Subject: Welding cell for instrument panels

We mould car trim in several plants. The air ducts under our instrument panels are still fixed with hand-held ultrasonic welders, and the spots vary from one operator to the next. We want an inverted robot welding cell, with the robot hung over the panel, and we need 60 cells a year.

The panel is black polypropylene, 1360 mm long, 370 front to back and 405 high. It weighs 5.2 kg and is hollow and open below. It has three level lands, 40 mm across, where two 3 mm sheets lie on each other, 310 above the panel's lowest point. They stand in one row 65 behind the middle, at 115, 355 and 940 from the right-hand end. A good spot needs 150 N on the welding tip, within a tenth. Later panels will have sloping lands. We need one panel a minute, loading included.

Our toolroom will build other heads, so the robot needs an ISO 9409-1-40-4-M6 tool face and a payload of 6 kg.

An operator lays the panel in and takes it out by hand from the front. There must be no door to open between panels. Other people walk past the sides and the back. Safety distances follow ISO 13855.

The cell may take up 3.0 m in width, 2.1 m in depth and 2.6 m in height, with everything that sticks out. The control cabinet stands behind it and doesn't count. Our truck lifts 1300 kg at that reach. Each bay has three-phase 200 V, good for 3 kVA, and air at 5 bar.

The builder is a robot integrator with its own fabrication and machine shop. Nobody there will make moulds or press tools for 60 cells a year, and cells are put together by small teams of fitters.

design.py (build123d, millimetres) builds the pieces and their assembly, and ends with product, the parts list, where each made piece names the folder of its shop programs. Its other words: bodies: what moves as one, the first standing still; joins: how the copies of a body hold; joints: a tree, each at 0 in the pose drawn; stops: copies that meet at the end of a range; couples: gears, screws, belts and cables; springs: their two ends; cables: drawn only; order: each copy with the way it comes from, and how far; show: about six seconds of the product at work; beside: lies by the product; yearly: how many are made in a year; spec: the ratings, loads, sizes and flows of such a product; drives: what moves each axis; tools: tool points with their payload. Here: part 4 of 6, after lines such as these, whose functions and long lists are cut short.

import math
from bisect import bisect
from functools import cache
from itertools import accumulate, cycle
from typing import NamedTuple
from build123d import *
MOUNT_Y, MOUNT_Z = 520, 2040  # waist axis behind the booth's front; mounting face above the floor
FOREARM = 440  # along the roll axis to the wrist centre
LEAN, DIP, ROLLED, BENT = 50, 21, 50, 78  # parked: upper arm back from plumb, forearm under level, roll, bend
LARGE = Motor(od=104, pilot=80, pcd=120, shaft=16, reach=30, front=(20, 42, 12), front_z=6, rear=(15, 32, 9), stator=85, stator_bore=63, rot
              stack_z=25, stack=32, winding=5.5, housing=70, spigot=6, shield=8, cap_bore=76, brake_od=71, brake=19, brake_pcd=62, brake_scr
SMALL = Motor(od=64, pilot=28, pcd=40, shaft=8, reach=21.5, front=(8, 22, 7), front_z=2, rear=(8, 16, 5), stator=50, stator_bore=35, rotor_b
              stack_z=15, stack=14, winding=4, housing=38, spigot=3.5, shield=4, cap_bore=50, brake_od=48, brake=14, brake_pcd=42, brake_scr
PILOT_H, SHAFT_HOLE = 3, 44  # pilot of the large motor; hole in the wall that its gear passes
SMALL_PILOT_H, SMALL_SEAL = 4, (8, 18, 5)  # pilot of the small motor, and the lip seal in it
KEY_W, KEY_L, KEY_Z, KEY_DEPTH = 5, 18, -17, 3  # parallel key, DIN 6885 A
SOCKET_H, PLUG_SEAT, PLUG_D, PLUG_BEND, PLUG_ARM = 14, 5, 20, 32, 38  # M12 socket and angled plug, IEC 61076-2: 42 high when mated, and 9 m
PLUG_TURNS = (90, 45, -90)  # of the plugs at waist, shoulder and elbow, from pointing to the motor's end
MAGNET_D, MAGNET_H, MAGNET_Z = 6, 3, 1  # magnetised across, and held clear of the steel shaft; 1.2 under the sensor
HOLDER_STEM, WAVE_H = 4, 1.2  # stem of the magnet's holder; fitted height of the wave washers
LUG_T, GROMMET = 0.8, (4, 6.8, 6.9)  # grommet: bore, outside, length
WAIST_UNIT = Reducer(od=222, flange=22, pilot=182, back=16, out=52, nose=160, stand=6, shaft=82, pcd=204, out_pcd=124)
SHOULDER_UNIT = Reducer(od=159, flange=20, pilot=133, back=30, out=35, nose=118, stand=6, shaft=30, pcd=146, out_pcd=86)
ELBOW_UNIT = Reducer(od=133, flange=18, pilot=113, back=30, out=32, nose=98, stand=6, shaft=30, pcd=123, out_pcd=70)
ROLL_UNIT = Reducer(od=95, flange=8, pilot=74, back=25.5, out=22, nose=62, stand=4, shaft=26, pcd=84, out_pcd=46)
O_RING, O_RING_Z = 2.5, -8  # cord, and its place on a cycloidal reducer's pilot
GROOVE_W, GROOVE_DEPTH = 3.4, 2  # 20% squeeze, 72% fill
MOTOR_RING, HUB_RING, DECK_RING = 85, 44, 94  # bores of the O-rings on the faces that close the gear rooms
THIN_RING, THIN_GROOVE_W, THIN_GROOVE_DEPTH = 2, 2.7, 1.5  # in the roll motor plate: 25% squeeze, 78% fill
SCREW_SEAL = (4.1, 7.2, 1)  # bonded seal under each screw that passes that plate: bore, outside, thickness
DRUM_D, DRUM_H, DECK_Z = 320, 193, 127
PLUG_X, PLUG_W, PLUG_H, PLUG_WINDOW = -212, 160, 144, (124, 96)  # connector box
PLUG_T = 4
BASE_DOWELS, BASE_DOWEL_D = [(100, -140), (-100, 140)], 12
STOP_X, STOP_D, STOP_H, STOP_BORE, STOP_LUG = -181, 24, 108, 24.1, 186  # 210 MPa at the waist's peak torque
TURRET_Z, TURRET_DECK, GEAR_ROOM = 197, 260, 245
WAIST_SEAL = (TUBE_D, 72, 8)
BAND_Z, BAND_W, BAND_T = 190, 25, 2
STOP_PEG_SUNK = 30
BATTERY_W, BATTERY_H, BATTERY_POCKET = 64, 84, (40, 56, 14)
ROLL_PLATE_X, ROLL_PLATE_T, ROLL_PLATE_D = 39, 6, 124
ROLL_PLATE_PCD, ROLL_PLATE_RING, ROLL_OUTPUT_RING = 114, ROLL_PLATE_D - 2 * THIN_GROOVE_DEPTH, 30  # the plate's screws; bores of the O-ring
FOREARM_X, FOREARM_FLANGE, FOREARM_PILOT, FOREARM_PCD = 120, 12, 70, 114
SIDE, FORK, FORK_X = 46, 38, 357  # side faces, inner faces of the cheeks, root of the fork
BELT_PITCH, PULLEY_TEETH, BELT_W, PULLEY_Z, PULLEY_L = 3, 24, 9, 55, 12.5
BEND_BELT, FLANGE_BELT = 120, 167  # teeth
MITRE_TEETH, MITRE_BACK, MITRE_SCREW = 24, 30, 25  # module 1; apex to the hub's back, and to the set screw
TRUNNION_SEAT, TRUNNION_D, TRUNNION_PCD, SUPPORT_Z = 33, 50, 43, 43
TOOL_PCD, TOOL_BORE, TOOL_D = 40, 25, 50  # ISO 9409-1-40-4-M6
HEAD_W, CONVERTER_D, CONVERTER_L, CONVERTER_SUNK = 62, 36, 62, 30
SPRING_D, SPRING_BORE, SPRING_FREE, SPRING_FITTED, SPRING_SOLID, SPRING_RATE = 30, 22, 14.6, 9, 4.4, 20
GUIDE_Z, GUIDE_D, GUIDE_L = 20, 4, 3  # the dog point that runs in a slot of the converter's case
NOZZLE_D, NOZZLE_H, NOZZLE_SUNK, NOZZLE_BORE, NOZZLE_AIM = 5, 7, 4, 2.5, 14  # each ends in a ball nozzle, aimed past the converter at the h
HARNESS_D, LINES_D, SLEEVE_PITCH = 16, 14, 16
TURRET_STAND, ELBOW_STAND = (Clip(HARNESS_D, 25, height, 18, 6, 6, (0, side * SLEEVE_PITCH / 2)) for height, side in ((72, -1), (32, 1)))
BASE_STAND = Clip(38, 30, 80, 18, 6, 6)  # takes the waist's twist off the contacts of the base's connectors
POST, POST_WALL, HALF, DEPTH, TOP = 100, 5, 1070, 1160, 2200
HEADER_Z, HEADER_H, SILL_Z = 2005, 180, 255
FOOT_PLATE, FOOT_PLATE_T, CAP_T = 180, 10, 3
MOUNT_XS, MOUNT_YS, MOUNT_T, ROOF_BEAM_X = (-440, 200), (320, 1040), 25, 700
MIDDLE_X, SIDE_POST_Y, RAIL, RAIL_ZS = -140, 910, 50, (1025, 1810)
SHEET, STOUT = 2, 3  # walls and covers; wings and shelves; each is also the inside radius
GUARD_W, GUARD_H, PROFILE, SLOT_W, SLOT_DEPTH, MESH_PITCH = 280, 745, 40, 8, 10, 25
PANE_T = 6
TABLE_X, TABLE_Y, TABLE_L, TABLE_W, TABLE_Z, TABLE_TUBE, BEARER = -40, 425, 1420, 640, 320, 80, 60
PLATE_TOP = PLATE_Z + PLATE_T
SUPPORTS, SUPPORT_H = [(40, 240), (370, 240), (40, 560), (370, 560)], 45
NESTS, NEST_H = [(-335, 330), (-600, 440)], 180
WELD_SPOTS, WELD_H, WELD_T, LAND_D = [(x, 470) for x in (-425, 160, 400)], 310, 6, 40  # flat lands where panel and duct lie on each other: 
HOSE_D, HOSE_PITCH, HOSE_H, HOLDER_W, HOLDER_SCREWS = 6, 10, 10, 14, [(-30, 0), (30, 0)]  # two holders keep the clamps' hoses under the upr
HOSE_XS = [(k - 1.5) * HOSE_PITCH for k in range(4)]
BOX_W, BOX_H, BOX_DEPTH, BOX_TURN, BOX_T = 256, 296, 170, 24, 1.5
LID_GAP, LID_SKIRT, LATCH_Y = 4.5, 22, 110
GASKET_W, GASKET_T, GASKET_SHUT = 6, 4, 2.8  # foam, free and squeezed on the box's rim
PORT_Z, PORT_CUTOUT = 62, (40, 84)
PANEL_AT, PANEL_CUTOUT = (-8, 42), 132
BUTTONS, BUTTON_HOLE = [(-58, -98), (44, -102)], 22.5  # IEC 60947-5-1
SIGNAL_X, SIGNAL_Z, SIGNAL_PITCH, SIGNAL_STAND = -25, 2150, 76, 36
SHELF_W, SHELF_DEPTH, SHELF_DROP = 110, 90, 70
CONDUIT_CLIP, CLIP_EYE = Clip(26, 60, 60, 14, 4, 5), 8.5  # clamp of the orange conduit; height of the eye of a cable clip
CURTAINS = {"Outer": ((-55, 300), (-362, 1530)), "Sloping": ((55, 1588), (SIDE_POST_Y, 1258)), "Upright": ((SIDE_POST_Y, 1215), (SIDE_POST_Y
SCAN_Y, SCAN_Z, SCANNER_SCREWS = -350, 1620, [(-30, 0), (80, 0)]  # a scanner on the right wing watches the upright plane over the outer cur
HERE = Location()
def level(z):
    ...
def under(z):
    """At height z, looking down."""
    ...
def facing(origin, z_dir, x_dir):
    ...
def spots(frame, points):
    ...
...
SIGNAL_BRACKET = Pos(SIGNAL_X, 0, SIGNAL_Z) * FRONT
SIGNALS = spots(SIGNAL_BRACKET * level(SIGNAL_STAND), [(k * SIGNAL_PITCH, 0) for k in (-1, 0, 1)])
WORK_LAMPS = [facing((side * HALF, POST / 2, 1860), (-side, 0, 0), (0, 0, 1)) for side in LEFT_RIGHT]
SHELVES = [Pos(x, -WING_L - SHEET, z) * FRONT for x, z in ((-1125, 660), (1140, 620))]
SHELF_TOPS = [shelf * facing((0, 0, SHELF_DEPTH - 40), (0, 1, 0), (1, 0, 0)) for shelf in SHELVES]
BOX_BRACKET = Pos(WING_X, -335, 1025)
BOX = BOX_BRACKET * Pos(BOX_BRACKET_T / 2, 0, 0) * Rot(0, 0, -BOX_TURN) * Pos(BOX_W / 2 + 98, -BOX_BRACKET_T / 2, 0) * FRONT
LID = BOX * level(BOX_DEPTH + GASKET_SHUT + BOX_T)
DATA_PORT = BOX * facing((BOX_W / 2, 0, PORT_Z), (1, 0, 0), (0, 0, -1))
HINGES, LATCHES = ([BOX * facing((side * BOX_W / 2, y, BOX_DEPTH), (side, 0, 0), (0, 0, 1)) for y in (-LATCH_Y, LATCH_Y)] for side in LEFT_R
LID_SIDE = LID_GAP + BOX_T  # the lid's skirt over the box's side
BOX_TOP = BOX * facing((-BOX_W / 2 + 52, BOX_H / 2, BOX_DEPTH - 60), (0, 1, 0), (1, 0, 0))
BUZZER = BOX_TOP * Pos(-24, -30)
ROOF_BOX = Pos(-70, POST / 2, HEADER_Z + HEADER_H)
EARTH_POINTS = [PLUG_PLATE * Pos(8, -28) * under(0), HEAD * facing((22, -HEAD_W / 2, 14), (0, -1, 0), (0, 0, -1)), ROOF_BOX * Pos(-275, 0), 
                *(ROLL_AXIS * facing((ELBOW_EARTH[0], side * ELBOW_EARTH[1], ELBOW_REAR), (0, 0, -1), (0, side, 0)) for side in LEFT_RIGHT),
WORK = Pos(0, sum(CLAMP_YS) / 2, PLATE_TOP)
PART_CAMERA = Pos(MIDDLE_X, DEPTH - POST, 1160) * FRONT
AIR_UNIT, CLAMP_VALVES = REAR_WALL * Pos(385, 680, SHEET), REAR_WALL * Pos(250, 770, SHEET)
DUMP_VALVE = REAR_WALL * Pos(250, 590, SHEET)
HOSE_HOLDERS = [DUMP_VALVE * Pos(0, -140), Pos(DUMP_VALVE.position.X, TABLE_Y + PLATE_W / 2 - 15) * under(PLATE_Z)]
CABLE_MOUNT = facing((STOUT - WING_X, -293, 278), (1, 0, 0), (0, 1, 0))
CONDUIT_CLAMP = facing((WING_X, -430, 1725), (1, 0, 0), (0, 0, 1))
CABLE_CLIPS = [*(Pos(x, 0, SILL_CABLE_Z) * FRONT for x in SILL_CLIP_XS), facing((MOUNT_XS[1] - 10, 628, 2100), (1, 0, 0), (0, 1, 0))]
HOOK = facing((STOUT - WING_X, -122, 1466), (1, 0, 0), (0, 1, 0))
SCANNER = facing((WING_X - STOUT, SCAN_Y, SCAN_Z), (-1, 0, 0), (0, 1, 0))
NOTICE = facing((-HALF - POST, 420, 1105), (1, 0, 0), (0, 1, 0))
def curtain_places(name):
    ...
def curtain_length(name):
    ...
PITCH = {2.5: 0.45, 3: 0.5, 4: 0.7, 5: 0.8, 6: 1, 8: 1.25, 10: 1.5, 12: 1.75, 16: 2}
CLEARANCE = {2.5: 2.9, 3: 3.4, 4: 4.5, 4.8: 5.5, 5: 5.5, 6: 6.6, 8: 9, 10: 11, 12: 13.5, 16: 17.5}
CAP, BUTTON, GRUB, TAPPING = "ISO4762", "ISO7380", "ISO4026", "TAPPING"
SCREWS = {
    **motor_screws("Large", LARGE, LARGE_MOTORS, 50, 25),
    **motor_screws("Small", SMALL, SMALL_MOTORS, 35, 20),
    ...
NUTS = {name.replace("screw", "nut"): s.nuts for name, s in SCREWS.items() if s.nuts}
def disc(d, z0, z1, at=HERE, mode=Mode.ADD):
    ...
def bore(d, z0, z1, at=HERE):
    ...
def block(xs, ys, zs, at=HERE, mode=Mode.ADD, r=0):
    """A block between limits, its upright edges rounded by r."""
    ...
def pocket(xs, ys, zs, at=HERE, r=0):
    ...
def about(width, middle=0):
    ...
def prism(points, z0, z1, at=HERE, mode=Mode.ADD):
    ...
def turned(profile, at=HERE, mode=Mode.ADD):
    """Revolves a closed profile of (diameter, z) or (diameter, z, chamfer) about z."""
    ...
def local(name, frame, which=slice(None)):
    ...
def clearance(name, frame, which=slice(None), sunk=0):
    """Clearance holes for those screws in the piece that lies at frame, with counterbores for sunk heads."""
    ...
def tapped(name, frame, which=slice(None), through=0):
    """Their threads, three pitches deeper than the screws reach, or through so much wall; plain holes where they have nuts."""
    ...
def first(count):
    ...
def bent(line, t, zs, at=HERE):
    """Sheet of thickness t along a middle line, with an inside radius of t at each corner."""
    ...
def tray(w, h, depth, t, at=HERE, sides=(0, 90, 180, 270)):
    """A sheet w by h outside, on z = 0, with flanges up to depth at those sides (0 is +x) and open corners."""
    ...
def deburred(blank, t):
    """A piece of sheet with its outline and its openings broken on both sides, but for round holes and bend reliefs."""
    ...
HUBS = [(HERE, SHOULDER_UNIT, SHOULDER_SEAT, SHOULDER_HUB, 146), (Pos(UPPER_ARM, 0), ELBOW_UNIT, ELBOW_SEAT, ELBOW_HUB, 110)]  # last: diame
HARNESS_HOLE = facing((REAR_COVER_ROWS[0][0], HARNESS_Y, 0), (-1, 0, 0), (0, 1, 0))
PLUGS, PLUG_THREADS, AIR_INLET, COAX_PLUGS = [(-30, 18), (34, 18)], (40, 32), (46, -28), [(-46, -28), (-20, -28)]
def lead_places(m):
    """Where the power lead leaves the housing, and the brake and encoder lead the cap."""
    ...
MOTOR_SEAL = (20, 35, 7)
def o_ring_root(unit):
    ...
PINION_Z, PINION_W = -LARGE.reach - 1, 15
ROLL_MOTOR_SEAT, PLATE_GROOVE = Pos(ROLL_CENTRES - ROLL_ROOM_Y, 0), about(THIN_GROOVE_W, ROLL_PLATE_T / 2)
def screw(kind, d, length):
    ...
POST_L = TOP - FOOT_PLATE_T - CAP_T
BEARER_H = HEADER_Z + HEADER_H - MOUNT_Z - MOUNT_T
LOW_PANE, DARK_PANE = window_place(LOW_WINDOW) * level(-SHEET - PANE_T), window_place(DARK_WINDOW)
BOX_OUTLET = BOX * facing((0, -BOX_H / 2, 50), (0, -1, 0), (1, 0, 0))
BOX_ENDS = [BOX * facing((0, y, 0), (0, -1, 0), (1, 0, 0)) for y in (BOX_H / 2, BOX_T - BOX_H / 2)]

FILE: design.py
def box_lid_blank():
    """Its corner reliefs lie outside the gasket."""
    with BuildPart() as lid:
        tray(BOX_W + 2 * LID_SIDE, BOX_H + 2 * LID_SIDE, LID_SKIRT, BOX_T, under(0))
        pocket(about(PANEL_CUTOUT, PANEL_AT[0]), about(PANEL_CUTOUT, PANEL_AT[1]), (-BOX_T, 0), r=2)
        bore(BUTTON_HOLE, -BOX_T, 0, spots(HERE, BUTTONS))
        for name in ("Lid screw", "Panel screw"):
            tapped(name, LID, through=BOX_T)
    return lid.part


def make_box_lid():
    return deburred(box_lid_blank(), BOX_T)


def lid_gasket():
    return slab(BOX_W - BOX_T + GASKET_W, BOX_H - BOX_T + GASKET_W, GASKET_T, rim=GASKET_W)


def box_leaf():
    block((-45, -26), about(32), (0, 4), r=3)
    clearance("Latch screw", HINGES[0], first(2))


def lid_leaf():
    block((-17, 0), about(32), (LID_SIDE, LID_SIDE + 4), r=3)
    clearance("Lid screw", HINGES[0], first(2))


HINGE_PIN = Pos(-24, 0, LID_SIDE + 4) * ALONG_Y


def hinge_on_box():
    with BuildPart() as leaf:
        box_leaf()
        for ends in ((-16, -6), (6, 16)):
            block((-29, -24), ends, (0, LID_SIDE + 4))
            disc(10, *ends, HINGE_PIN)
        disc(4, -16, 16, HINGE_PIN)
    return leaf.part


def hinge_on_lid():
    with BuildPart() as leaf:
        lid_leaf()
        block((-24, -16), about(11.6), (LID_SIDE, LID_SIDE + 4))
        disc(10, -5.8, 5.8, HINGE_PIN)
        bore(4.1, -6, 6, HINGE_PIN)
    return leaf.part


def latch():
    """Base, lever and hook in one, shut past centre"""
    with BuildPart() as lever:
        box_leaf()
        prism([(-45, 4), (-22, 4), (-22, 14.5), (-6, 14.5), (-6, 11), (-4, 11), (-4, 16), (-30, 16), (-45, 10)], -4, 4, Location(Plane.XZ))
    return lever.part


def latch_keeper():
    with BuildPart() as keeper:
        lid_leaf()
        block((-12, -6), about(8), (LID_SIDE, 14))
    return keeper.part


def data_port():
    with BuildPart() as port:
        add(flanged_unit((62, 140, 4), (56, 108, 26, 0), "Port screw", DATA_PORT))
        block(*[about(size - 2) for size in PORT_CUTOUT], (-16, 0), r=3)  # its sockets
    return port.part


def buzzer():
    with BuildPart() as sounder:
        add(panel_device((30, 0), (30, 2)))
        block(about(52), about(22), (2, 34), r=4)
    return sounder.part


def cable_mount():
    with BuildPart() as mount:
        block(about(44), about(44), (0, 2), r=4)
        block(about(14), about(14), (0, 13), r=2)
        bore(5.2, -8, 8, level(7) * ALONG_X)
    return mount.part


def cable_clip():
    with BuildPart() as clip:
        block(about(16), about(20), (0, 2), r=3)
        disc(15, -4, 4, level(CLIP_EYE) * ALONG_X)
        bore(12, -4, 4, level(CLIP_EYE) * ALONG_X)
    return clip.part


def hose_holder():
    with BuildPart() as holder:
        block(about(2 * HOLDER_SCREWS[1][0] + HOLDER_W), about(HOLDER_W), (0, 4), r=3)
        block(about(4.5 * HOSE_PITCH), about(HOLDER_W), (0, HOSE_H + HOSE_D))
        bore(HOSE_D, *about(HOLDER_W), [Pos(x, 0, HOSE_H) * ALONG_Y for x in HOSE_XS])
        clearance("Wall holder screw", HOSE_HOLDERS[0])
    return holder.part


def signal_bracket_blank():
    foot, face, side = SHEET / 2, SIGNAL_STAND - SHEET / 2, 1.5 * SIGNAL_PITCH + 6
    with BuildPart() as bracket:
        bent([(-166, foot), (-side, foot), (-side, face), (side, face), (side, foot), (166, foot)], SHEET, about(60), Location(Plane.XZ))
        bore(BUTTON_HOLE, 1, -SHEET, [within(SIGNAL_BRACKET, lamp) for lamp in SIGNALS])
        clearance("Signal bracket screw", SIGNAL_BRACKET)
    return bracket.part


def make_signal_bracket():
    return deburred(signal_bracket_blank(), SHEET)


def make_switch_shelf():
    with BuildPart() as shelf:
        bent([(STOUT / 2, -SHELF_DROP), (STOUT / 2, -STOUT / 2), (SHELF_DEPTH, -STOUT / 2)], STOUT, about(SHELF_W), facing((0, 0, 0), (-1, 0, 0), (0, 0, 1)))
        bore(BUTTON_HOLE, 1, -STOUT, within(SHELVES[0], SHELF_TOPS[0]))
        clearance("Shelf screw", SHELVES[0], first(2))
    return shelf.part


def panel_device(*head):
    """A 22 mm lamp or button: its contacts and thread under z = 0, and the profile of its head."""
    with BuildPart() as device:
        turned([(0, -28), (19, -28), (19, -12), (22, -12), (22, 0), *head, (0, head[-1][1])])
    return device.part


def signal_lamp():
    return panel_device((52, 0), (54, 16), (50, 28), (38, 39), (18, 45))


def stop_button():
    return panel_device((30, 0), (30, 12), (20, 12), (20, 20), (40, 20), (40, 28), (30, 34))


def reset_button():
    return panel_device((32, 0), (32, 12), (25, 12), (25, 18, 2))


def start_button():
    with BuildPart() as button:
        add(panel_device((30, 0), (30, 2)))
        block(about(66), about(44), (2, 26), r=8)
        with BuildSketch(Plane.XZ.offset(-14)):  # hood against a chance touch
            with Locations((0, 32)):
                Circle(33)
                Circle(25, mode=Mode.SUBTRACT)
            with Locations((0, 20)):
                Rectangle(70, 50, align=(Align.CENTER, Align.MIN), mode=Mode.INTERSECT)
        extrude(amount=28)
    return button.part


def stop_station():
    with BuildPart() as station:
        add(panel_device((30, 0), (30, 2)))
        block(about(100), about(72), (0, 74), r=6)
    return station.part


def station_knob():
    with BuildPart() as knob:
        turned([(0, 0), (20, 0), (20, 8), (40, 8), (40, 16), (30, 22), (0, 22)])
    return knob.part


def slab(w, h, t, r=3, hole=0, rim=0):
    with BuildPart() as plate:
        block(about(w), about(h), (0, t), r=r)
        if hole:
            bore(hole, 0, t)
        if rim:
            pocket(about(w - 2 * rim), about(h - 2 * rim), (0, t))
    return plate.part


def flanged_unit(flange, case, fixing, at):
    """A bought unit on a flange: both as (width, height, top), the case also with its middle."""
    with BuildPart() as unit:
        block(about(flange[0]), about(flange[1]), (0, flange[2]), r=4)
        block(about(case[0]), about(case[1], case[3]), (0, case[2]), r=6)
        clearance(fixing, at)
    return unit.part


def air_unit():
    with BuildPart() as regulator:
        add(flanged_unit((50, 140, 4), (56, 104, 60, 0), "Air unit screw", AIR_UNIT))
        bore(20, 52, 60)
    return regulator.part


def air_unit_knob():
    with BuildPart() as knob:
        turned([(0, -8), (20, -8), (20, 8), (46, 8), (46, 24, 4), (0, 24)])
    return knob.part


def work_lamp_lens():
    with BuildPart() as lens:
        block(about(176), about(92), (0, 112), r=14)
        fillet(lens.faces().sort_by(Axis.Z)[-1].edges(), 12)
    return lens.part


def curtain_body(name):
    with BuildPart() as bar:
        block((30, curtain_length(name) - 30), about(28), (0, 30))
    return bar.part


def curtain_front(name):
    """The lens strip, and the end caps with their feet."""
    length = curtain_length(name)
    with BuildPart() as front:
        block((12, length - 12), about(28), (0, 37))
        pocket((30, length - 30), about(30), (0, 30))
        for x in (0, length):
            block(about(28, x), about(24), (0, 4))
            bore(CLEARANCE[5], 0, 4, Pos(x, 0))
    return front.part


def area_scanner():
    """Its beam sweeps the plane x = 0."""
    with BuildPart() as scanner:
        block((SCANNER_SCREWS[0][0] - 10, SCANNER_SCREWS[1][0] + 10), about(70), (0, 4), r=4)
        block((15, 65), about(100), (0, 104), r=6)
        turned([(0, -15), (84, -15, 2), (84, -10), (64, 15), (0, 15)], level(56) * ALONG_X)
        clearance("Scanner screw", SCANNER)
    return scanner.part


def magnetic_hook():
    with BuildPart() as hook:
        turned([(0, 0), (25, 0), (25, 7), (5, 9), (5, 64, 1), (0, 64)])
    return hook.part


def clipboard():
    with BuildPart() as board:
        block(about(230), (-328, -8), (0, 3), r=6)
        block(about(36), (-20, 9), (0, 3), r=8)
        bore(5.2, 0, 3, Pos(0, -0.1))
    return board.part


def scrap_bin():
    with BuildPart() as tote:
        block(about(220), about(300), (0, 240), r=20)
        pocket(about(214), about(294), (3, 240), r=17)
    return tote.part


# ---------------------------------------------------------------- where each copy lies
MOTORS = {"Large": (LARGE, LARGE_MOTORS, LARGE_ROTORS), "Small": (SMALL, SMALL_MOTORS, SMALL_ROTORS)}


def motor_places(size):
    m, fixed, turning = MOTORS[size]
    rear = m.housing - m.spigot
    heights = {"motor housing": 0, "end shield": 0, "motor cap": 0, "stator": m.stack_z, "windings": m.stack_z, "front outer ring": m.front_z, "rear outer ring": rear, "wave washer": rear + m.rear[2],
               "brake": m.brake_z, "brake armature": m.brake_z}
    on_shaft = {"motor shaft": 0, "rotor": m.stack_z - 2, "front inner ring": m.front_z, "rear inner ring": rear, "brake disc": m.brake_z}
    return {f"{size} {name}": [place * level(z) for place in places] for parts, places in ((heights, fixed), (on_shaft, turning)) for name, z in parts.items()}


CYCLOIDAL = {"Waist": (WAIST_UNIT, WAIST_REDUCER, WAIST_REDUCER), "Shoulder": (SHOULDER_UNIT, SHOULDER_REDUCER, SHOULDER_OUTPUT), "Elbow": (ELBOW_UNIT, ELBOW_REDUCER, ELBOW_OUTPUT)}
STRAIN_WAVE = {"Roll": (ROLL_REDUCER, ROLL_OUTPUT, ROLL_REDUCER), "Bend": (BEND_REDUCER, BEND_OUTPUT, BEND_REDUCER), "Flange": (FLANGE_REDUCER, FLANGE_OUTPUT, FLANGE_REDUCER * Rot(0, 0, 180 + BENT))}
SHAFT_BEARINGS = [TRUNNION * level(MITRE_BACK), TRUNNION * level(PULLEY_Z - SMALL.rear[2])]
LID_BUTTONS = spots(LID, BUTTONS)
MOTOR_PLUGS = [[motor * place * Rot(0, 0, turn) for motor, turn in zip(LARGE_MOTORS, PLUG_TURNS)] for place in lead_places(LARGE)]
PLUG_FACES = spots(PLUG_PLATE * level(PLUG_T), PLUGS)
IN_GROOVE = level(O_RING / 2 - GROOVE_DEPTH)

PLACES = {
    "Base": [BASE], "Turret": [TURRET], "Upper arm": [ARM], "Elbow housing": [ELBOW], "Forearm": [FORE], "Wrist housing": [WRIST],
    "Side cover": SIDES, "Rear cover": [ELBOW], "Battery cover": [BATTERY], "Battery board": [BATTERY * level(-BATTERY_POCKET[2])], "Waist band": [TURRET * level(BAND_Z)],
    "Connector plate": [PLUG_PLATE], "Base connector": PLUG_FACES[:1], "Signal connector": PLUG_FACES[1:],

    "Connector nut": [PLUG_FACES[0] * under(-PLUG_T)], "Signal nut": [PLUG_FACES[1] * under(-PLUG_T)],
    "Coax connector": spots(PLUG_PLATE * level(PLUG_T), COAX_PLUGS), "Coax nut": [place * under(0) for place in spots(PLUG_PLATE, COAX_PLUGS)],
    "Air inlet": [PLUG_PLATE * Pos(*AIR_INLET, PLUG_T)], "Air inlet nut": [PLUG_PLATE * Pos(*AIR_INLET) * under(0)],
    "Base dowel": spots(BASE * level(-15), BASE_DOWELS), "Waist stop": [BASE * Pos(STOP_X, 0, PLUG_H)], "Stop peg": [BUFFER * level(-STOP_PEG_SUNK)], "Waist buffer": [BUFFER], "Waist tube": [BASE * level(DECK_Z)],
    "Waist seal": [TURRET * under(GEAR_ROOM + WAIST_SEAL[2])], "Waist gear": [WAIST_GEAR], "Waist pinion": LARGE_ROTORS[:1], "Pinion washer": [LARGE_ROTORS[0] * under(PINION_Z)],
    **{f"{axis} reducer case": [case] for axis, (_, case, _) in CYCLOIDAL.items()},
    **{f"{axis} reducer carrier": [carrier] for axis, (_, _, carrier) in CYCLOIDAL.items()},
    **{f"{axis} O-ring": [case * level(O_RING_Z)] for axis, (_, case, _) in CYCLOIDAL.items()},
    "Waist reducer input": [WAIST_REDUCER], "Shoulder input gear": LARGE_ROTORS[1:2], "Elbow input gear": LARGE_ROTORS[2:],
    **{f"{axis} reducer {part}": [place] for axis, places in STRAIN_WAVE.items() for part, place in zip(("case", "output", "input"), places)},
    "Hub dowel": [ARM * at * Pos(unit.out_pcd / 2, 0, seat + unit.out - 10) for at, unit, seat, _, _ in HUBS],
    "Grease plug": [*(ARM * at * level(floor) for at, _, _, floor, _ in HUBS), WAIST_FILLER, ROLL_FILLER], "Drain plug": [WAIST_DRAIN, SHOULDER_DRAIN, ELBOW_DRAIN, ROLL_DRAIN],
    "Harness clip": CLIPS, "Turret stand": STANDS[:1], "Elbow stand": STANDS[1:2], "Line clip": LINE_CLIPS, "Lead plug": LEAD_PLUGS[::2], "Signal plug": LEAD_PLUGS[1::2],
    "Base stand": STANDS[2:], "Stand insert": [STANDS[2] * facing((0, BASE_STAND.aside, BASE_STAND.height), (1, 0, 0), (0, 0, -1))],
    "Cover grommet": [ELBOW * HARNESS_HOLE * level(-5)], "Core plug": [CORE_PLUG * level(-9)], "Roll seal": [FORE * ALONG_X * under(FOREARM_X + 4)],
    "Deck O-ring": [BASE * level(TURRET_Z - WAIST_UNIT.out) * IN_GROOVE], "Motor O-ring": [motor * under(0) * IN_GROOVE for motor in LARGE_MOTORS],
    "Hub O-ring": [ARM * at * under(seat + unit.out) * IN_GROOVE for at, unit, seat, _, _ in HUBS],
    "Roll O-ring": [ROLL_REDUCER * level(O_RING_Z)], "Output O-ring": [ROLL_OUTPUT * level(ROLL_UNIT.out) * IN_GROOVE],
    "Plate O-ring": [ROLL_PLATE * level(ROLL_PLATE_T / 2)], "Pilot O-ring": [ROLL_PLATE * ROLL_MOTOR_SEAT * level(THIN_GROOVE_DEPTH - THIN_RING / 2)],
    "Screw seal": [head * level(-SCREW_SEAL[2]) for name in ("Roll motor screw", "Roll plate screw") for head in SCREWS[name].places],
    **motor_places("Large"), **motor_places("Small"),
    "Encoder board": [motor * m.board for m, motors, _ in MOTORS.values() for motor in motors],
    **{name: [rotor * level(m.shaft_end + z) for m, _, rotors in MOTORS.values() for rotor in rotors] for name, z in (("Magnet holder", 0), ("Encoder magnet", MAGNET_Z))},
    "Motor seal": [motor * under(MOTOR_SEAL[2] - PILOT_H) for motor in LARGE_MOTORS], "Small motor seal": [motor * under(SMALL_SEAL[2] - SMALL_PILOT_H) for motor in SMALL_MOTORS],
    "Motor key": [rotor * radial(KEY_Z, LARGE.shaft / 2 - KEY_DEPTH) for rotor in LARGE_ROTORS],
    **{name: [motor * place for motor in LARGE_MOTORS] for name, place in zip(("Motor socket", "Encoder socket"), lead_places(LARGE))}, "Motor plug": MOTOR_PLUGS[0], "Encoder plug": MOTOR_PLUGS[1],
    "Motor grommet": [motor * place * level(-GROMMET[2]) for motor in SMALL_MOTORS for place in lead_places(SMALL)],
    "Roll gear": [ROLL_GEAR], "Roll pinion": [ROLL_PINION_AT], "Roll motor plate": [ROLL_PLATE], "Roll tube": [ROLL_AXIS * level(ROLL_PLATE_X)], "Air valve": [VALVE],
    "Forearm flange": [FORE * ALONG_X], "Belt motor plate": BELT_PLATES, "Pulley": PULLEYS,
    **{name: [plate * level(PULLEY_Z - SIDE + PULLEY_L / 2 + 0.25)] for name, plate in zip(("Bend belt", "Flange belt"), BELT_PLATES)},
    "Wrist trunnion": [TRUNNION], "Bearing cap": [SIDES[1] * Pos(FOREARM, 0)], "Cross shaft": [CROSS_SHAFT], "Mitre gear": MITRE_GEARS, "Mitre shim": [MITRE_GEARS[1] * level(MITRE_BACK)],
    "Shaft inner ring": SHAFT_BEARINGS, "Shaft outer ring": SHAFT_BEARINGS, "Support inner ring": [TRUNNION * level(SUPPORT_Z)], "Support outer ring": [TRUNNION * level(SUPPORT_Z)],
    "Nose ring": [FLANGE_REDUCER], "Tool flange": [FLANGE_OUTPUT], "Flange dowel": [HEAD * Pos(TOOL_PCD / 2, 0, -7)],
    "Earth lug": EARTH_POINTS, "Air fitting": [HEAD_PORT], "Jet nozzle": NOZZLES, "Welding head": [HEAD], "Bright converter": STACKS[:1], "Dark converter": STACKS[1:], "Horn": HORNS,
    "Converter screw": GUIDE_SCREWS, "Weld spring": [stack * level(-SPRING_FITTED) for stack in STACKS],

    "Left front post": POSTS[:1], "Right front post": POSTS[1:2], "Left rear post": POSTS[2:3], "Right rear post": POSTS[3:], "Middle post": [MIDDLE_POST], "Side post": SIDE_POSTS,
    "Foot plate": [post * level(-FOOT_PLATE_T) * Rot(0, 0, turn) for post, turn in zip(POSTS, cycle((0, 90)))], "Post cap": [post * level(POST_L) for post in POSTS],
    "Front header": HEADERS[:1], "Rear header": HEADERS[1:], "Sill": [Pos(-HALF, y, SILL_Z + POST / 2) * ALONG_X for y in (POST / 2, DEPTH - POST / 2)],
    "Cross rail": [Pos(side * x, POST, z + POST / 2) * ALONG_Y for x, z in ((HALF + POST / 2, SILL_Z), (HALF + POST / 2, HEADER_Z), (ROOF_BEAM_X, HEADER_Z)) for side in LEFT_RIGHT],
    "Robot bearer": [Pos(x - side * (POST / 2 + 10), POST, MOUNT_Z + MOUNT_T + BEARER_H / 2) * ALONG_Y for x, side in zip(MOUNT_XS, LEFT_RIGHT)], "Table bearer": TABLE_BEARERS, "Mounting plate": [MOUNT],
    "Rear rail": [Pos(-HALF, DEPTH - RAIL / 2 - 10, z) * ALONG_X for z in RAIL_ZS],
    "Side wall": SIDE_WALLS, "Left rear wall": [REAR_WALL], "Right rear wall": [REAR_WALL], "Low window": [LOW_PANE], "Dark window": [DARK_PANE], "Window frame": [DARK_PANE * level(PANE_T)],
    "Left wing": WINGS[:1], "Right wing": WINGS[1:], "Left post cover": POST_COVERS[:1], "Right post cover": POST_COVERS[1:],
    "Guard upright": UPRIGHTS, "Guard rail": GUARD_RAILS, "Guard mesh": [guard * level(PROFILE - SLOT_DEPTH) * FRONT for guard in GUARDS], "Guard bracket": GUARD_BRACKETS, "Skirt": SKIRTS,
    "Table beam": [TABLE_BEAMS[0], TABLE_BEAMS[1]], "Table cap": [beam * end for beam in TABLE_BEAMS for end in (under(0), level(TABLE_L))], "Table end": TABLE_ENDS, "Scrap tray": [TRAY], "Fixture post": TABLE_POSTS, "Fixture plate": [FIXTURE],
    "Fixture rail": [rail * RAIL_SECTION for rail in FIXTURE_RAILS], "Rail pad": RAIL_PADS,
    "Support": spots(level(PLATE_TOP), SUPPORTS), "Anvil": spots(level(PLATE_TOP), WELD_SPOTS), "End stop": [END_STOP], "Nest": spots(level(PLATE_TOP), NESTS), "Locator": [LOCATOR],
    "Clamp cylinder": CLAMPS, "Clamp finger": CLAMPS, "Instrument panel": [WORK],
    "Box bracket": [BOX_BRACKET], "Control box": [BOX], "Box lid": [LID], "Touch panel": [LID * Pos(*PANEL_AT)], "Touch screen": [LID * Pos(*PANEL_AT, 4)],
    "Box top": BOX_ENDS[:1], "Box floor": BOX_ENDS[1:], "Lid gasket": [LID * under(-BOX_T)], "Box hinge": HINGES, "Lid hinge": HINGES, "Latch": LATCHES, "Latch keeper": LATCHES,
    "Safety relay": [BOX * Pos(0, 124, BOX_T)], "Data port": [DATA_PORT], "Conduit gland": [BOX_TOP, BOX_OUTLET], "Buzzer": [BUZZER], "Box label": [LID * Pos(PANEL_AT[0], -54)],
    "Legend plate": LID_BUTTONS[:1], "Stop button": [LID_BUTTONS[0] * level(1)], "Reset legend": LID_BUTTONS[1:], "Reset button": [LID_BUTTONS[1] * level(1)],
    "Switch shelf": SHELVES, "Stop station": SHELF_TOPS[:1], "Station knob": [SHELF_TOPS[0] * level(74)], "Start button": SHELF_TOPS[1:],
    "Signal bracket": [SIGNAL_BRACKET], "Green lamp": SIGNALS[:1], "Blue lamp": SIGNALS[1:2], "Red lamp": SIGNALS[2:],
    "Panel nut": [place * under(-t) for places, t in ((SIGNALS, SHEET), (SHELF_TOPS, STOUT), (LID_BUTTONS, BOX_T), ([BOX_TOP, BOX_OUTLET, BUZZER], BOX_T)) for place in places],
    "Work lamp": WORK_LAMPS, "Work lamp lens": [lamp * level(14) for lamp in WORK_LAMPS], "Roof box": [ROOF_BOX], "Part camera": [PART_CAMERA], "Camera lens": [PART_CAMERA * level(70)],
    **{f"{name} curtain{part}": curtain_places(name) for name in CURTAINS for part in ("", " front")},
    "Area scanner": [SCANNER], "Hose holder": HOSE_HOLDERS, "Conduit clamp": [CONDUIT_CLAMP], "Cable clip": CABLE_CLIPS,
    "Air unit": [AIR_UNIT], "Air unit knob": [AIR_UNIT * level(60)], "Clamp valve": [CLAMP_VALVES], "Dump valve": [DUMP_VALVE], "Cable mount": [CABLE_MOUNT],
    "Warning sign": [Pos(5, 0, HEADER_Z + 62) * FRONT], "Notice frame": [NOTICE], "Hook": [HOOK], "Clipboard": [HOOK * level(52)], "Scrap bin": [Pos(800, 275, 0)],
    **{name: s.places for name, s in SCREWS.items()}, **NUTS,
}


def placed(name, piece):
    return [place * piece for place in PLACES[name]]


def driven(name):
    return placed(name, screw(*SCREWS[name][:3]))


# ---------------------------------------------------------------- pieces
ALUMINIUM, CAST_ALUMINIUM, STEEL, SHEET_STEEL, ALLOY_STEEL = "aluminium 6061-T6", "aluminium A356", "mild steel S235", "steel DC01", "alloy steel 42CrMo4"
GREY, DARK_GREY, WHITE, BLACK = "#94958f paint", "#5b5e61 paint", "#ecebe5 paint", "#141414 paint"


def made(material, finish, *names):
    return {name: {"folder": name.lower().replace(" ", "_"), "material": material, "finish": finish} for name in names}


def bought(what, material, finish, grams, **more):
    return {"bought": what, "material": material, "finish": finish, "grams": grams, **more}


def thread(d, z0, z1, male=False, at=HERE, pitch=None):
    return {"male": male, "d": d, "pitch": pitch or PITCH[d], "from": point(at, z=z0), "to": point(at, z=z1)}


def threads_for(name, frame):
    s = SCREWS[name]
    return [thread(s.d, -s.grip, -s.length - 2 * PITCH[s.d], at=place) for place in local(name, frame)]


def motor_pieces(size, rating, brake, bearings, grams):
    m = MOTORS[size][0]
    stator, brake = f"frameless servo stator {m.stator} x {m.stack}, 200 V, {rating}", f"spring-applied brake {brake}, 24 V, {m.brake_od} x {m.brake}"
    return {f"{size} stator": bought(stator, "laminated silicon steel", "steel", grams[0]), f"{size} windings": bought(stator, "copper, potted", "copper", grams[1]),
            f"{size} rotor": bought(f"frameless motor rotor, 10 poles, bore {m.rotor_bore}", "steel ring with neodymium magnets", "nickel", grams[2]),
            f"{size} brake": bought(brake, STEEL, "zinc steel", grams[3]), f"{size} brake armature": bought(brake, STEEL, "grey steel", grams[4]),
            f"{size} brake disc": bought(brake, "steel hub, disc with linings", "black", grams[5]),
            f"{size} wave washer": bought(f"wave spring washer for a {m.rear[1]} mm bearing seat, 2.5 free, {WAVE_H} fitted, {3 * m.rear[1]} N", "spring steel", "grey steel", m.rear[1] / 32),
            **{f"{size} {end} {side} ring": {"bought": f"BEARING {number}"} for end, number in zip(("front", "rear"), bearings) for side in ("inner", "outer")}}


def reducer_pieces(what, parts):
    return {name: bought(what, "alloy steel", "grey steel" if name.endswith("case") else "bright steel", grams, **({"threads": threads} if threads else {})) for name, (grams, threads) in parts.items()}


STUB_CLAMP = "non-rotating air cylinder with wedge finger, bore 25, stroke 25, spring return, 220 N at 5 bar"
AIR_SERVICE = "air filter and regulator with shut-off knob, 5 bar"
M22 = {"threads": [thread(22, 0, -12, True, pitch=1)]}
M12_KINDS = {"Motor": "power, K-coded, 3 poles and earth, earth bonded to the shell, 630 V 16 A", "Encoder": "signal, A-coded, 8 poles, 30 V 2 A"}
PIECES = {
    **made("cast iron", DARK_GREY, "Base"),
    **made(CAST_ALUMINIUM, GREY, "Turret", "Upper arm", "Elbow housing"),
    **made(CAST_ALUMINIUM, "#74736f paint", "Forearm"),
    **made("PA12", "#74736f paint", "Side cover"), **made("PA12", GREY, "Rear cover"), **made("PA12", "#d4551f paint", "Battery cover"),
    **made(SHEET_STEEL, "#a81e22 paint", "Waist band"), **made(STEEL, "zinc steel", "Connector plate", "Belt motor plate"),
    **made(ALUMINIUM, BLACK, "Large motor housing", "Large motor cap", "Small motor housing", "Small motor cap"),
    **made("steel C45", "blackened steel", "Large end shield", "Small end shield", "Waist stop", "Stop peg", "Wrist trunnion", "Tool flange", "Anvil"),
    **made(ALLOY_STEEL, "bright steel", "Large motor shaft", "Small motor shaft", "Cross shaft", "Waist gear", "Waist pinion", "Roll gear", "Roll pinion"),
    **made("steel C45", "bright steel", "Waist tube", "Roll tube"), **made("acetal (POM)", "white plastic", "Nest"),
    **made(ALUMINIUM, "aluminium", "Roll motor plate", "Magnet holder", "Bearing cap", "Support", "End stop", "Locator"), **made(ALUMINIUM, "#74736f paint", "Forearm flange", "Wrist housing", "Nose ring"),
    **made(ALUMINIUM, "#c2a62a paint", "Welding head"), **made("FR4", "green", "Encoder board", "Battery board"),
    **made("aluminium 7075-T6", "anodised aluminium", "Horn"),
    **motor_pieces("Large", "3.2 N m, 9.6 N m peak, 1 kW, 5.6 A", "3.2 N m", ("6004", "6002"), (450, 160, 250, 360, 60, 40)),
    **motor_pieces("Small", "0.42 N m, 1.3 N m peak, 130 W, 1 A", "0.6 N m", ("608", "688"), (85, 35, 50, 120, 20, 12)),
    **reducer_pieces("hollow cycloidal reducer 50C, 32.54 to 1, 490 N m, with main bearings and seal", {
        "Waist reducer case": (6000, None), "Waist reducer carrier": (7200, threads_for("Waist carrier screw", WAIST_REDUCER)), "Waist reducer input": (1400, threads_for("Waist gear screw", WAIST_REDUCER))}),
    **reducer_pieces("cycloidal reducer 42N, 164 to 1, 412 N m, with main bearings and seal", {
        "Shoulder reducer case": (2500, None), "Shoulder reducer carrier": (3600, threads_for("Shoulder hub screw", SHOULDER_OUTPUT)), "Shoulder input gear": (190, None)}),
    **reducer_pieces("cycloidal reducer 25N, 81 to 1, 245 N m, with main bearings and seal", {
        "Elbow reducer case": (1550, None), "Elbow reducer carrier": (2100, threads_for("Elbow hub screw", ELBOW_OUTPUT)), "Elbow input gear": (190, None)}),
    **reducer_pieces("strain wave reducer 95 x 48 with a 21 mm cable way, 80 to 1, 34 N m", {
        "Roll reducer case": (940, None), "Roll reducer output": (280, threads_for("Roll output screw", ROLL_OUTPUT)), "Roll reducer input": (120, threads_for("Roll gear screw", ROLL_REDUCER))}),
    **reducer_pieces("strain wave reducer, flat unit 20, 100 to 1, 28 N m, with input shaft", {
        "Bend reducer case": (420, None), "Bend reducer output": (170, threads_for("Bend output screw", BEND_OUTPUT)), "Bend reducer input": (11, None)}),
    **reducer_pieces("strain wave reducer, flat unit 20, 50 to 1, 17 N m, with collared input shaft on its own bearings", {
        "Flange reducer case": (420, None), "Flange reducer output": (170, threads_for("Flange screw", FLANGE_OUTPUT)), "Flange reducer input": (18, None)}),
    **{f"{axis} O-ring": {"bought": f"ORING {o_ring_root(unit):g}x{O_RING}"} for axis, (unit, _, _) in CYCLOIDAL.items()},
    **{f"{name} O-ring": {"bought": f"ORING {ring_bore}x{O_RING}"} for name, ring_bore in (("Deck", DECK_RING), ("Motor", MOTOR_RING), ("Hub", HUB_RING), ("Roll", o_ring_root(ROLL_UNIT)), ("Output", ROLL_OUTPUT_RING))},
    **{f"{name} O-ring": {"bought": f"ORING {ring_bore:g}x{THIN_RING}"} for name, ring_bore in (("Plate", ROLL_PLATE_RING), ("Pilot", SMALL.pilot))},
    **{name: {"bought": "ISO7040 M5"} for name in NUTS},
    **{f"{name} {side} ring": {"bought": f"BEARING {number}"} for name, number in (("Shaft", 688), ("Support", 6805)) for side in ("inner", "outer")},
    "Base dowel": {"bought": "ISO2338 12x30"}, "Hub dowel": {"bought": "ISO2338 8x20"}, "Flange dowel": {"bought": "ISO2338 6x12"},
    "Encoder magnet": {"bought": f"MAGNET {MAGNET_D}x{MAGNET_H}"}, "Pinion washer": bought("shaft end washer 5.3 x 24 x 3", "steel", "zinc steel", 10),
    "Waist seal": bought("rotary shaft seal 50 x 72 x 8, type A, nbr", "rubber", "black rubber", 30), "Motor seal": bought("rotary shaft seal 20 x 35 x 7, type A, nbr", "rubber", "black rubber", 10),
    "Roll seal": bought("rotary shaft seal 19 x 32 x 7, type A, nbr", "rubber", "black rubber", 8),
    "Small motor seal": bought("rotary shaft seal 8 x 18 x 5, type A, fkm", "rubber", "black rubber", 2.5),  # 2.2 m/s at the roll's top speed
    "Screw seal": bought("bonded sealing washer M4, 4.1 x 7.2 x 1, self-centring, captive on its screw", "steel", "zinc steel", 0.2),
    "Cover grommet": bought("split sleeve grommet for a 14 mm conduit in a 25 mm hole", "rubber", "black rubber", 3), "Core plug": bought("blanking plug for an 18 mm hole", "rubber", "black rubber", 3),
    "Motor grommet": bought("sleeve grommet for a 4 mm cable in a 6.5 mm hole", "rubber", "black rubber", 0.2),
    "Lead plug": bought("keyed in-line power plug and socket, 3 poles and earth, 400 V 4 A", "PA6", "black plastic", 6),
    "Signal plug": bought("keyed in-line signal plug and socket, 8 poles, 30 V 1.5 A", "PA6", "grey plastic", 4),
    "Air fitting": bought("push-in fitting M5 for 6 mm hose", "brass", "nickel", 6, threads=[thread(5, 0, -4, True)]),
    "Jet nozzle": bought(f"ball jet nozzle M{NOZZLE_D}, bore {NOZZLE_BORE}, its ball clamped by friction", "brass", "nickel", 3, threads=[thread(NOZZLE_D, 0, -NOZZLE_SUNK, True)]),
    "Earth lug": bought("crimp ring lug M4 for 1.5 mm2", "copper", "tin", 1),
    "Motor key": bought("parallel key DIN 6885 A 5 x 5 x 18", "steel C45", "bright steel", 3),
    **{f"{name} socket": bought(f"M12 socket, {kind}", "brass", "nickel", 12, threads=[thread(12, 0, -5, True, pitch=1), thread(12, PLUG_SEAT, SOCKET_H, True, pitch=1)]) for name, kind in M12_KINDS.items()},
    **{f"{name} plug": bought(f"angled M12 cable plug, {kind}", "PA6", "black plastic", 30, threads=[thread(12, PLUG_SEAT, SOCKET_H, pitch=1)]) for name, kind in M12_KINDS.items()},
    "Base connector": bought("keyed circular power connector M40 with its plug, 19 poles, 600 V 23 A", "aluminium", "dark grey", 320, threads=[thread(40, 0, -12, True, pitch=1.5)]),
    "Signal connector": bought("keyed circular signal connector M32 with its plug, 41 poles, 60 V 3 A", "aluminium", "dark grey", 200, threads=[thread(32, 0, -12, True, pitch=1.5)]),
    **{name: bought(f"lock nut M{d} x 1.5", "brass", "nickel", grams, threads=[thread(d, 0, 5, pitch=1.5)]) for name, d, grams in zip(("Connector nut", "Signal nut"), PLUG_THREADS, (24, 13))},
    "Coax connector": bought("SHV coaxial bulkhead connector with its plug, 3500 V 5 A", "brass", "nickel", 35, threads=[thread(12, 0, -12, True, pitch=1)]),
    "Coax nut": bought("lock nut M12 x 1", "brass", "nickel", 2.4, threads=[thread(12, 0, 5, pitch=1)]),
    "Air inlet": bought("bulkhead push-in fitting M12 for 6 mm hose", "brass", "nickel", 20, threads=[thread(12, 0, -12, True, pitch=1)]),
    "Air inlet nut": bought("lock nut M12 x 1", "brass", "nickel", 2.4, threads=[thread(12, 0, 5, pitch=1)]),
    "Grease plug": bought("screw plug M10 with grease nipple", "steel", "blackened steel", 12, threads=[thread(10, 0, -10, True)]),
    "Drain plug": bought("taper screw plug M10 with hexagon head", "steel", "blackened steel", 8, threads=[thread(10, 2, -8, True)]),
    "Waist buffer": bought("urethane buffer sleeve 24 x 36 x 42, 90 Shore A", "polyurethane", "black", 28),
    **{name: bought(f"hinged twin harness clamp {HARNESS_D} and {LINES_D} on a foot, {clip.height} high", "aluminium", "black", grams) for name, clip, grams in (("Turret stand", TURRET_STAND, 45), ("Elbow stand", ELBOW_STAND, 25))},
    **{name: bought(f"hinged harness clamp {BASE_STAND.bore} with slit rubber insert, on a foot, {BASE_STAND.height} high", material, finish, grams)
       for name, material, finish, grams in (("Base stand", "aluminium", "black", 70), ("Stand insert", "rubber", "black rubber", 15))},
    "Line clip": bought("hinged harness clip 14", "PA6", "black plastic", 3),
    "Converter screw": bought("dog point set screw ISO 4028 M6 x 12, with locking patch DIN 267-28", "steel", "blackened steel", 2, threads=[thread(6, 12 - GUIDE_L, 0, True)]),

    "Weld spring": bought(f"multi-turn wave spring {SPRING_D} x {SPRING_BORE}, 17-7 PH, 10 turns of 3.5 waves, {SPRING_FREE} free, {SPRING_FITTED} fitted, {SPRING_SOLID} solid, {SPRING_RATE} N/mm",
                          "stainless spring steel 17-7 PH", "bright steel", 11),
    "Harness clip": bought(f"hinged twin harness clip {HARNESS_D} and {LINES_D}", "PA6", "black plastic", 8), "Air valve": bought("solenoid air valve 2/2, 24 V 2 W", "aluminium", "#7f857f paint", 420),
    "Pulley": bought("hubless flanged pulley for a round-tooth belt 3 x 9, 24 teeth, bore 8", "aluminium", "aluminium", 11, threads=[thread(3, 4, 10, at=radial(PULLEY_L / 2, 0))]),
    **{name: bought(f"timing belt round-tooth 3 mm, 9 wide, endless, {teeth * BELT_PITCH} long, {teeth} teeth", "rubber", "black rubber", teeth // 17, flexible=True)
       for name, teeth in (("Bend belt", BEND_BELT), ("Flange belt", FLANGE_BELT))},
    "Mitre gear": bought("hardened mitre gear, module 1, 24 teeth, bore 8", "steel C45", "blackened steel", 35, threads=[thread(4, 4, 9, at=radial(MITRE_SCREW, 0))]),
    "Mitre shim": bought("shim ring 8 x 14 x 0.5, steel, DIN 988", "steel strip, cold rolled", "steel", 0.4),
    **{name: bought("ultrasonic converter 35 kHz 500 W, with SHV socket", "stainless steel", finish, 300, threads=[thread(8, CONVERTER_L, CONVERTER_L - 14)])
       for name, finish in (("Bright converter", "aluminium"), ("Dark converter", "#34332f paint"))},

    **made(STEEL, WHITE, "Left front post", "Right front post", "Left rear post", "Right rear post", "Middle post", "Side post", "Foot plate", "Post cap", "Front header", "Rear header", "Sill",
           "Cross rail", "Robot bearer", "Table bearer", "Mounting plate", "Rear rail", "Table beam", "Table cap", "Table end", "Box bracket", "Left wing", "Right wing", "Switch shelf"),
    **made(SHEET_STEEL, WHITE, "Side wall", "Left rear wall", "Right rear wall", "Left post cover", "Right post cover", "Control box", "Box top", "Box floor", "Box lid", "Signal bracket"),
    **made(SHEET_STEEL, "#c3c6cc paint", "Scrap tray"), **made(STEEL, BLACK, "Window frame", "Guard bracket"), **made(STEEL, "blackened steel", "Fixture post", "Fixture rail"),
    **made("acetal (POM)", "black plastic", "Rail pad"),
    **made("PC", "#a89a74 plastic", "Low window"), **made("PC", "#101412 plastic", "Dark window"),
    **made("aluminium 6063-T6", "anodised aluminium", "Guard upright", "Guard rail"), **made(STEEL, "#7d7368 steel", "Fixture plate"),
    "Guard mesh": bought("welded wire mesh 25 x 25 x 3 with edging", "steel", "zinc steel", 800), "Skirt": bought("framed wire mesh 30 x 30 x 3", "steel", BLACK, 3200),
    "Clamp cylinder": bought(STUB_CLAMP, "aluminium", "aluminium", 260), "Clamp finger": bought(STUB_CLAMP, "steel", "bright steel", 170),
    "Instrument panel": bought("instrument panel moulding, the work", "PP", "#0e0e10 plastic", 5200, prop=True),
    "Touch panel": bought("touch panel 6 inch, 24 V 8 W", "ABS", "#26262a plastic", 600), "Touch screen": bought("touch panel 6 inch, 24 V 8 W", "glass", "#1c5a34 glass", 60),
    "Safety relay": bought("programmable two-channel safety relay, 8 input pairs, 4 output pairs, 10 ms, with terminals and fuse, 24 V 6 A", "PA6", "yellow plastic", 450),
    "Data port": bought("covered programming port", "zinc", "grey", 200), "Buzzer": bought("panel buzzer 22 mm, 24 V 1 W", "PA6", "black plastic", 45, **M22),
    "Lid gasket": bought(f"self-adhesive foam gasket {GASKET_W} x {GASKET_T}, EPDM", "foam", "black foam", 5),
    **{name: bought("cranked enclosure hinge 32", "zinc", "zinc steel", 20) for name in ("Box hinge", "Lid hinge")},
    **{name: bought("toggle latch 40 with keeper, 200 N", "steel", "zinc steel", grams) for name, grams in (("Latch", 30), ("Latch keeper", 15))},
    "Box label": bought("self-adhesive sign 66 x 24", "PVC", "#2f9a62 plastic", 2), "Reset legend": bought("legend plate for a 22 mm push button", "PVC", "#e4e6e0 plastic", 3),
    "Cable mount": bought("self-adhesive cable mount 44", "PA6", "black plastic", 6),
    "Conduit gland": bought("conduit gland M22", "brass", "nickel", 70, **M22), "Legend plate": bought("legend plate for a 22 mm stop button", "PVC", "#e0b030 plastic", 4),
    "Stop button": bought("emergency stop button 22 mm, two opening contacts, 24 V 6 A", "PA6", "#b81c1c plastic", 60, **M22),
    "Reset button": bought("push button 22 mm, 24 V 6 A", "PA6", "#1f6b35 plastic", 40, **M22), "Start button": bought("optical touch button 22 mm with hood, 24 V 1 W", "PBT", "black plastic", 110, **M22),
    "Stop station": bought("emergency stop station, two opening contacts, 24 V 6 A", "PC", "#e4e0d6 plastic", 180, **M22),
    "Station knob": bought("emergency stop station, two opening contacts, 24 V 6 A", "PA6", "#b81c1c plastic", 15),
    **{f"{colour} lamp": bought(f"signal lamp 22 mm, {colour.lower()} dome, 24 V 2 W", "PC", finish, 50, **M22) for colour, finish in (("Green", "#14532d plastic"), ("Blue", "#2c3550 plastic"), ("Red", "#c8141e plastic"))},
    "Panel nut": bought("panel nut M22 x 1", "PA6", "black plastic", 3, threads=[thread(22, 0, 5, pitch=1)]),
    "Work lamp": bought("bulkhead work lamp 24 V 12 W", "aluminium", "#b9b4a8 paint", 450), "Work lamp lens": bought("bulkhead work lamp 24 V 12 W", "PC", "#fff3c4 plastic", 200),
    "Roof box": bought("junction box 420 x 90 x 110 with terminal block and cable glands", "steel", WHITE, 2400),
    "Part camera": bought("vision sensor 24 V 4 W", "aluminium", WHITE, 400), "Camera lens": bought("vision sensor 24 V 4 W", "glass", "#2a2418 glass", 20),
    **{f"{name} curtain{part}": bought(f"light curtain, {round(curtain_length(name), -1):g} long, {14 if name == 'Outer' else 30} mm resolution, 20 ms, 24 V 4 W", material, finish, round(curtain_length(name) * weight))
       for name in CURTAINS for part, material, finish, weight in (("", "aluminium", "#d1a521 paint", 0.8), (" front", "acrylic", "#1b1408 plastic", 0.2))},
    "Area scanner": bought("safety laser scanner, 3 m field, 30 mm resolution, 70 ms, 24 V 4 W", "aluminium", "#d1a521 paint", 700),
    "Hose holder": bought("clamp strip for four 6 mm hoses", "PA6", "black plastic", 12), "Cable clip": bought("self-adhesive cable clip 12", "PA6", "black plastic", 2),
    "Conduit clamp": bought(f"hinged conduit clamp {CONDUIT_CLIP.bore} on a foot, {CONDUIT_CLIP.height} high", "aluminium", "black", 40),
    "Warning sign": bought("self-adhesive sign 230 x 62", "PVC", "#b52a30 plastic", 20), "Notice frame": bought("self-adhesive notice frame A3", "PVC", "black plastic", 30),
    "Air unit": bought(AIR_SERVICE, "aluminium", "aluminium", 520), "Air unit knob": bought(AIR_SERVICE, "PA6", "#d8304a plastic", 25),
    "Clamp valve": bought("solenoid valve 3/2 on its manifold, 24 V 2 W", "aluminium", "#c9d2cc paint", 600),
    "Dump valve": bought("monitored two-channel safety exhaust valve 3/2, 24 V 3 W", "aluminium", "#c9d2cc paint", 650),
    "Hook": bought("neodymium magnet 25 with peg", "neodymium magnet", "nickel", 30), "Clipboard": bought("clipboard A4", "MDF", "#9a7350 board", 200, prop=True), "Scrap bin": bought("stacking bin 300 x 220", "PP", "#1f4a8c plastic", 900, prop=True),
    **{name: {"bought": f"{s.kind} {'' if s.kind == TAPPING else 'M'}{s.d:g}x{s.length:g}", **({"finish": "blackened steel"} if s.kind in (CAP, GRUB) else {})} for name, s in SCREWS.items()},
}
for name, threads in {"Waist stop": [thread(10, 0, -18, True)], "Stop peg": [thread(10, 0, -18, True)]}.items():
    PIECES[name]["threads"] = threads


# ---------------------------------------------------------------- bodies, joins and joints
def copies(name, k=0, of=1):
    """The names of a piece's copies, or of the k-th of so many equal shares of them."""
    count = len(PLACES[name]) // of
    return [f"{name}-{k * count + i + 1}" for i in range(count)]


def every(*names):
    return [copy for name in names for copy in copies(name)]


def motor_fixed(size, k):
    own = ["motor housing", "end shield", "motor cap", "stator", "windings", "front outer ring", "rear outer ring", "wave washer", "brake", "brake armature", "tie screw", "brake screw", "board screw"]
    names = [f"{size} {name}" for name in own] + (["Motor seal", "Motor O-ring", "Motor socket", "Encoder socket", "Motor plug", "Encoder plug", "Large motor screw"] if size == "Large" else ["Small motor seal", "Motor grommet"])
    return [copy for name in names for copy in copies(name, k, 3)] + copies("Encoder board", k + 3 * (size == "Small"), 6)


def motor_turning(size, k):
    names = [f"{size} {name}" for name in ("motor shaft", "rotor", "front inner ring", "rear inner ring", "brake disc")] + ["Motor key"] * (size == "Large")
    return [copy for name in names for copy in copies(name, k, 3)] + [f"{name}-{k + 1 + 3 * (size == 'Small')}" for name in ("Magnet holder", "Encoder magnet")]


def earth_points(*numbers):
    return [f"Earth {part}-{k}" for k in numbers for part in ("lug", "screw")]


def pulley(k):
    return [f"Pulley-{k}", f"Pulley screw-{k}"]


FOREARM_PLUGS = copies("Lead plug")[:2] + copies("Signal plug")[:2]
STACK_NAMES = {"bright stack": "Bright converter-1", "dark stack": "Dark converter-1"}
BODIES = {
    "frame": every("Mounting plate", "Base"),
    "turret": every("Turret", "Waist reducer case", "Waist O-ring", "Waist case screw", "Waist seal", "Waist band", "Band screw", "Blanking screw", "Stop peg", "Waist buffer", "Turret stand", "Battery cover", "Battery cover screw", "Battery board",
                    "Battery board screw", "Shoulder reducer case", "Shoulder O-ring", "Shoulder case screw") + ["Grease plug-3", "Drain plug-1", "Drain plug-2", "Stand screw-1"]
              + motor_fixed("Large", 0) + motor_fixed("Large", 1),
    "upper arm": every("Upper arm", "Shoulder reducer carrier", "Elbow reducer carrier", "Shoulder hub screw", "Elbow hub screw", "Hub dowel", "Hub O-ring", "Harness clip", "Clip screw", "Core plug") + copies("Grease plug")[:2],
    "elbow housing": every("Elbow housing", "Elbow reducer case", "Elbow O-ring", "Elbow case screw", "Roll reducer case", "Roll case screw", "Roll motor plate", "Roll motor screw", "Roll plate screw",
                           "Roll O-ring", "Plate O-ring", "Pilot O-ring", "Screw seal", "Roll tube", "Rear cover", "Cover grommet", "Rear cover screw", "Air valve", "Valve screw", "Elbow stand")
                     + ["Grease plug-4", "Drain plug-3", "Drain plug-4", "Stand screw-2", "Line clip-1", "Line clip screw-1", "Lead plug-3", "Signal plug-3"] + earth_points(4, 7, 8) + motor_fixed("Large", 2) + motor_fixed("Small", 0),
    "forearm": every("Forearm", "Forearm flange", "Roll reducer output", "Roll output screw", "Forearm screw", "Belt motor plate", "Belt motor screw", "Belt plate screw", "Bend reducer case", "Bend case screw", "Cheek screw",
                     "Bearing cap", "Support outer ring", "Bend belt", "Flange belt", "Side cover", "Side cover screw", "Roll seal", "Output O-ring")
               + FOREARM_PLUGS + ["Line clip-2", "Line clip screw-2"] + earth_points(5, 6, 9) + motor_fixed("Small", 1) + motor_fixed("Small", 2),
    "wrist": every("Wrist housing", "Bend reducer output", "Bend output screw", "Wrist trunnion", "Trunnion screw", "Support inner ring", "Shaft outer ring", "Flange reducer case", "Nose ring", "Nose screw"),
    "head": every("Flange reducer output", "Tool flange", "Flange screw", "Flange dowel", "Welding head", "Head screw", "Converter screw", "Weld spring", "Air fitting", "Jet nozzle")
            + earth_points(2) + ["Line clip-3", "Line clip screw-3"],
    **{name: [can, horn, stud] for (name, can), horn, stud in zip(STACK_NAMES.items(), copies("Horn"), copies("Horn stud"))},
    "waist input": every("Waist reducer input", "Waist gear", "Waist gear screw"),
    "waist rotor": motor_turning("Large", 0) + every("Waist pinion", "Pinion washer", "Pinion screw"),
    "shoulder rotor": motor_turning("Large", 1) + ["Shoulder input gear-1", "Input gear screw-1"],
    "elbow rotor": motor_turning("Large", 2) + ["Elbow input gear-1", "Input gear screw-2"],
    "roll input": every("Roll reducer input", "Roll gear", "Roll gear screw"),
    "roll rotor": motor_turning("Small", 0) + every("Roll pinion", "Roll pinion screw"),
    "bend input": ["Bend reducer input-1", *pulley(2)],
    "bend rotor": motor_turning("Small", 1) + pulley(1),
    "flange input": ["Flange reducer input-1", "Mitre shim-1", "Mitre gear-2", "Mitre screw-2"],
    "cross shaft": every("Cross shaft", "Shaft inner ring") + ["Mitre gear-1", "Mitre screw-1", *pulley(4)],
    "flange rotor": motor_turning("Small", 2) + pulley(3),
    **{f"clamp {k + 1}": [finger] for k, finger in enumerate(copies("Clamp finger"))},
}


def motor_joins(size, k):
    copy, number = lambda name: f"{size} {name}-{k + 1}", k + 1 + 3 * (size == "Small")
    return [[copy("stator"), copy("motor housing"), "glue"], [copy("rotor"), copy("motor shaft"), "glue"],
            [f"Magnet holder-{number}", copy("motor shaft"), "glue"], [f"Encoder magnet-{number}", f"Magnet holder-{number}", "glue"],
            [copy("front inner ring"), copy("motor shaft"), "press"], [copy("rear inner ring"), copy("motor shaft"), "press"],
            [copy("front outer ring"), copy("motor housing"), "press"],
            [f"Motor seal-{k + 1}" if size == "Large" else copy("motor seal"), copy("motor housing"), "press"], *[[f"Motor key-{k + 1}", copy("motor shaft"), "press"]] * (size == "Large"),
            *[[grommet, copy(host), "press"] for grommet, host in zip(copies("Motor grommet", k, 3), ("motor housing", "motor cap"))] * (size == "Small")]


def welds(copy, *others):
    return [[copy, other, "weld"] for other in others]


CORNER_POSTS = every("Left front post", "Right front post", "Left rear post", "Right rear post")
# dowels (m6), keys (P9) and the rubber rims of the shaft seals have their interference in their standards, and are drawn at the nominal size
JOINS = [
    *[join for size in MOTORS for k in range(3) for join in motor_joins(size, k)],
    ["Waist tube-1", "Base-1", "glue"], ["Waist seal-1", "Turret-1", "press"], ["Roll tube-1", "Roll motor plate-1", "glue"], ["Support inner ring-1", "Wrist trunnion-1", "press"],
    ["Roll seal-1", "Forearm flange-1", "press"], ["Waist buffer-1", "Stop peg-1", "glue"], ["Cover grommet-1", "Rear cover-1", "press"], ["Core plug-1", "Upper arm-1", "press"],
    *[[ring_copy, "Wrist trunnion-1", "press"] for ring_copy in copies("Shaft outer ring")], *[[ring_copy, "Cross shaft-1", "glue"] for ring_copy in copies("Shaft inner ring")],
    ["Hub dowel-1", "Shoulder reducer carrier-1", "press"], ["Hub dowel-2", "Elbow reducer carrier-1", "press"], ["Flange dowel-1", "Tool flange-1", "press"],
    *[[dowel, "Mounting plate-1", "press"] for dowel in copies("Base dowel")],
    # MIG fillet welds
    *[weld for post, foot, cap in zip(CORNER_POSTS, copies("Foot plate"), copies("Post cap")) for weld in welds(post, foot, cap)],
    *welds("Sill-1", *CORNER_POSTS[:2]), *welds("Front header-1", *CORNER_POSTS[:2]), *welds("Sill-2", *CORNER_POSTS[2:]), *welds("Rear header-1", *CORNER_POSTS[2:]),
    *[weld for k, rail in enumerate(copies("Cross rail")[:4]) for weld in welds(rail, *CORNER_POSTS[k % 2::2])],
    *[weld for beam in copies("Cross rail")[4:] + copies("Robot bearer") for weld in welds(beam, "Front header-1", "Rear header-1")],
    *[weld for bearer in copies("Table bearer") for weld in welds(bearer, *copies("Sill"))],
    *welds("Mounting plate-1", *copies("Robot bearer")), *welds("Middle post-1", "Sill-2", "Rear header-1"),
    *[weld for k, post in enumerate(copies("Side post")) for weld in welds(post, *copies("Cross rail")[k:4:2])],
    *[weld for rail in copies("Rear rail") for weld in welds(rail, "Left rear post-1", "Middle post-1")],
    *[weld for end in copies("Table end") for weld in welds(end, *copies("Table beam"))],
    *[weld for k, beam in enumerate(copies("Table beam")) for weld in welds(beam, *copies("Table cap", k, 2))],
    ["Warning sign-1", "Front header-1", "glue"], ["Notice frame-1", "Side wall-1", "glue"], ["Hook-1", "Left wing-1", "magnet"], ["Clipboard-1", "Hook-1", "rests"],
    *welds("Control box-1", "Box top-1", "Box floor-1"), ["Lid gasket-1", "Box lid-1", "glue"], ["Box label-1", "Box lid-1", "glue"], ["Cable mount-1", "Left wing-1", "glue"],
    *[[clip, host, "glue"] for clip, host in zip(copies("Cable clip"), ("Sill-1", "Sill-1", "Robot bearer-2"))],
    ["Touch screen-1", "Touch panel-1", "glue"], ["Air unit knob-1", "Air unit-1", "press"],
    *[["Instrument panel-1", rest, "rests"] for rest in every("Support", "Nest", "Anvil")],
]


def hinge(name, on, moves, frame, limits=None):
    return {"name": name, "type": "hinge", "on": on, "moves": moves, "at": point(frame), "axis": way(frame), **({"range": limits} if limits else {})}


FOLDED = DIP - LEAN  # the elbow as parked, from square
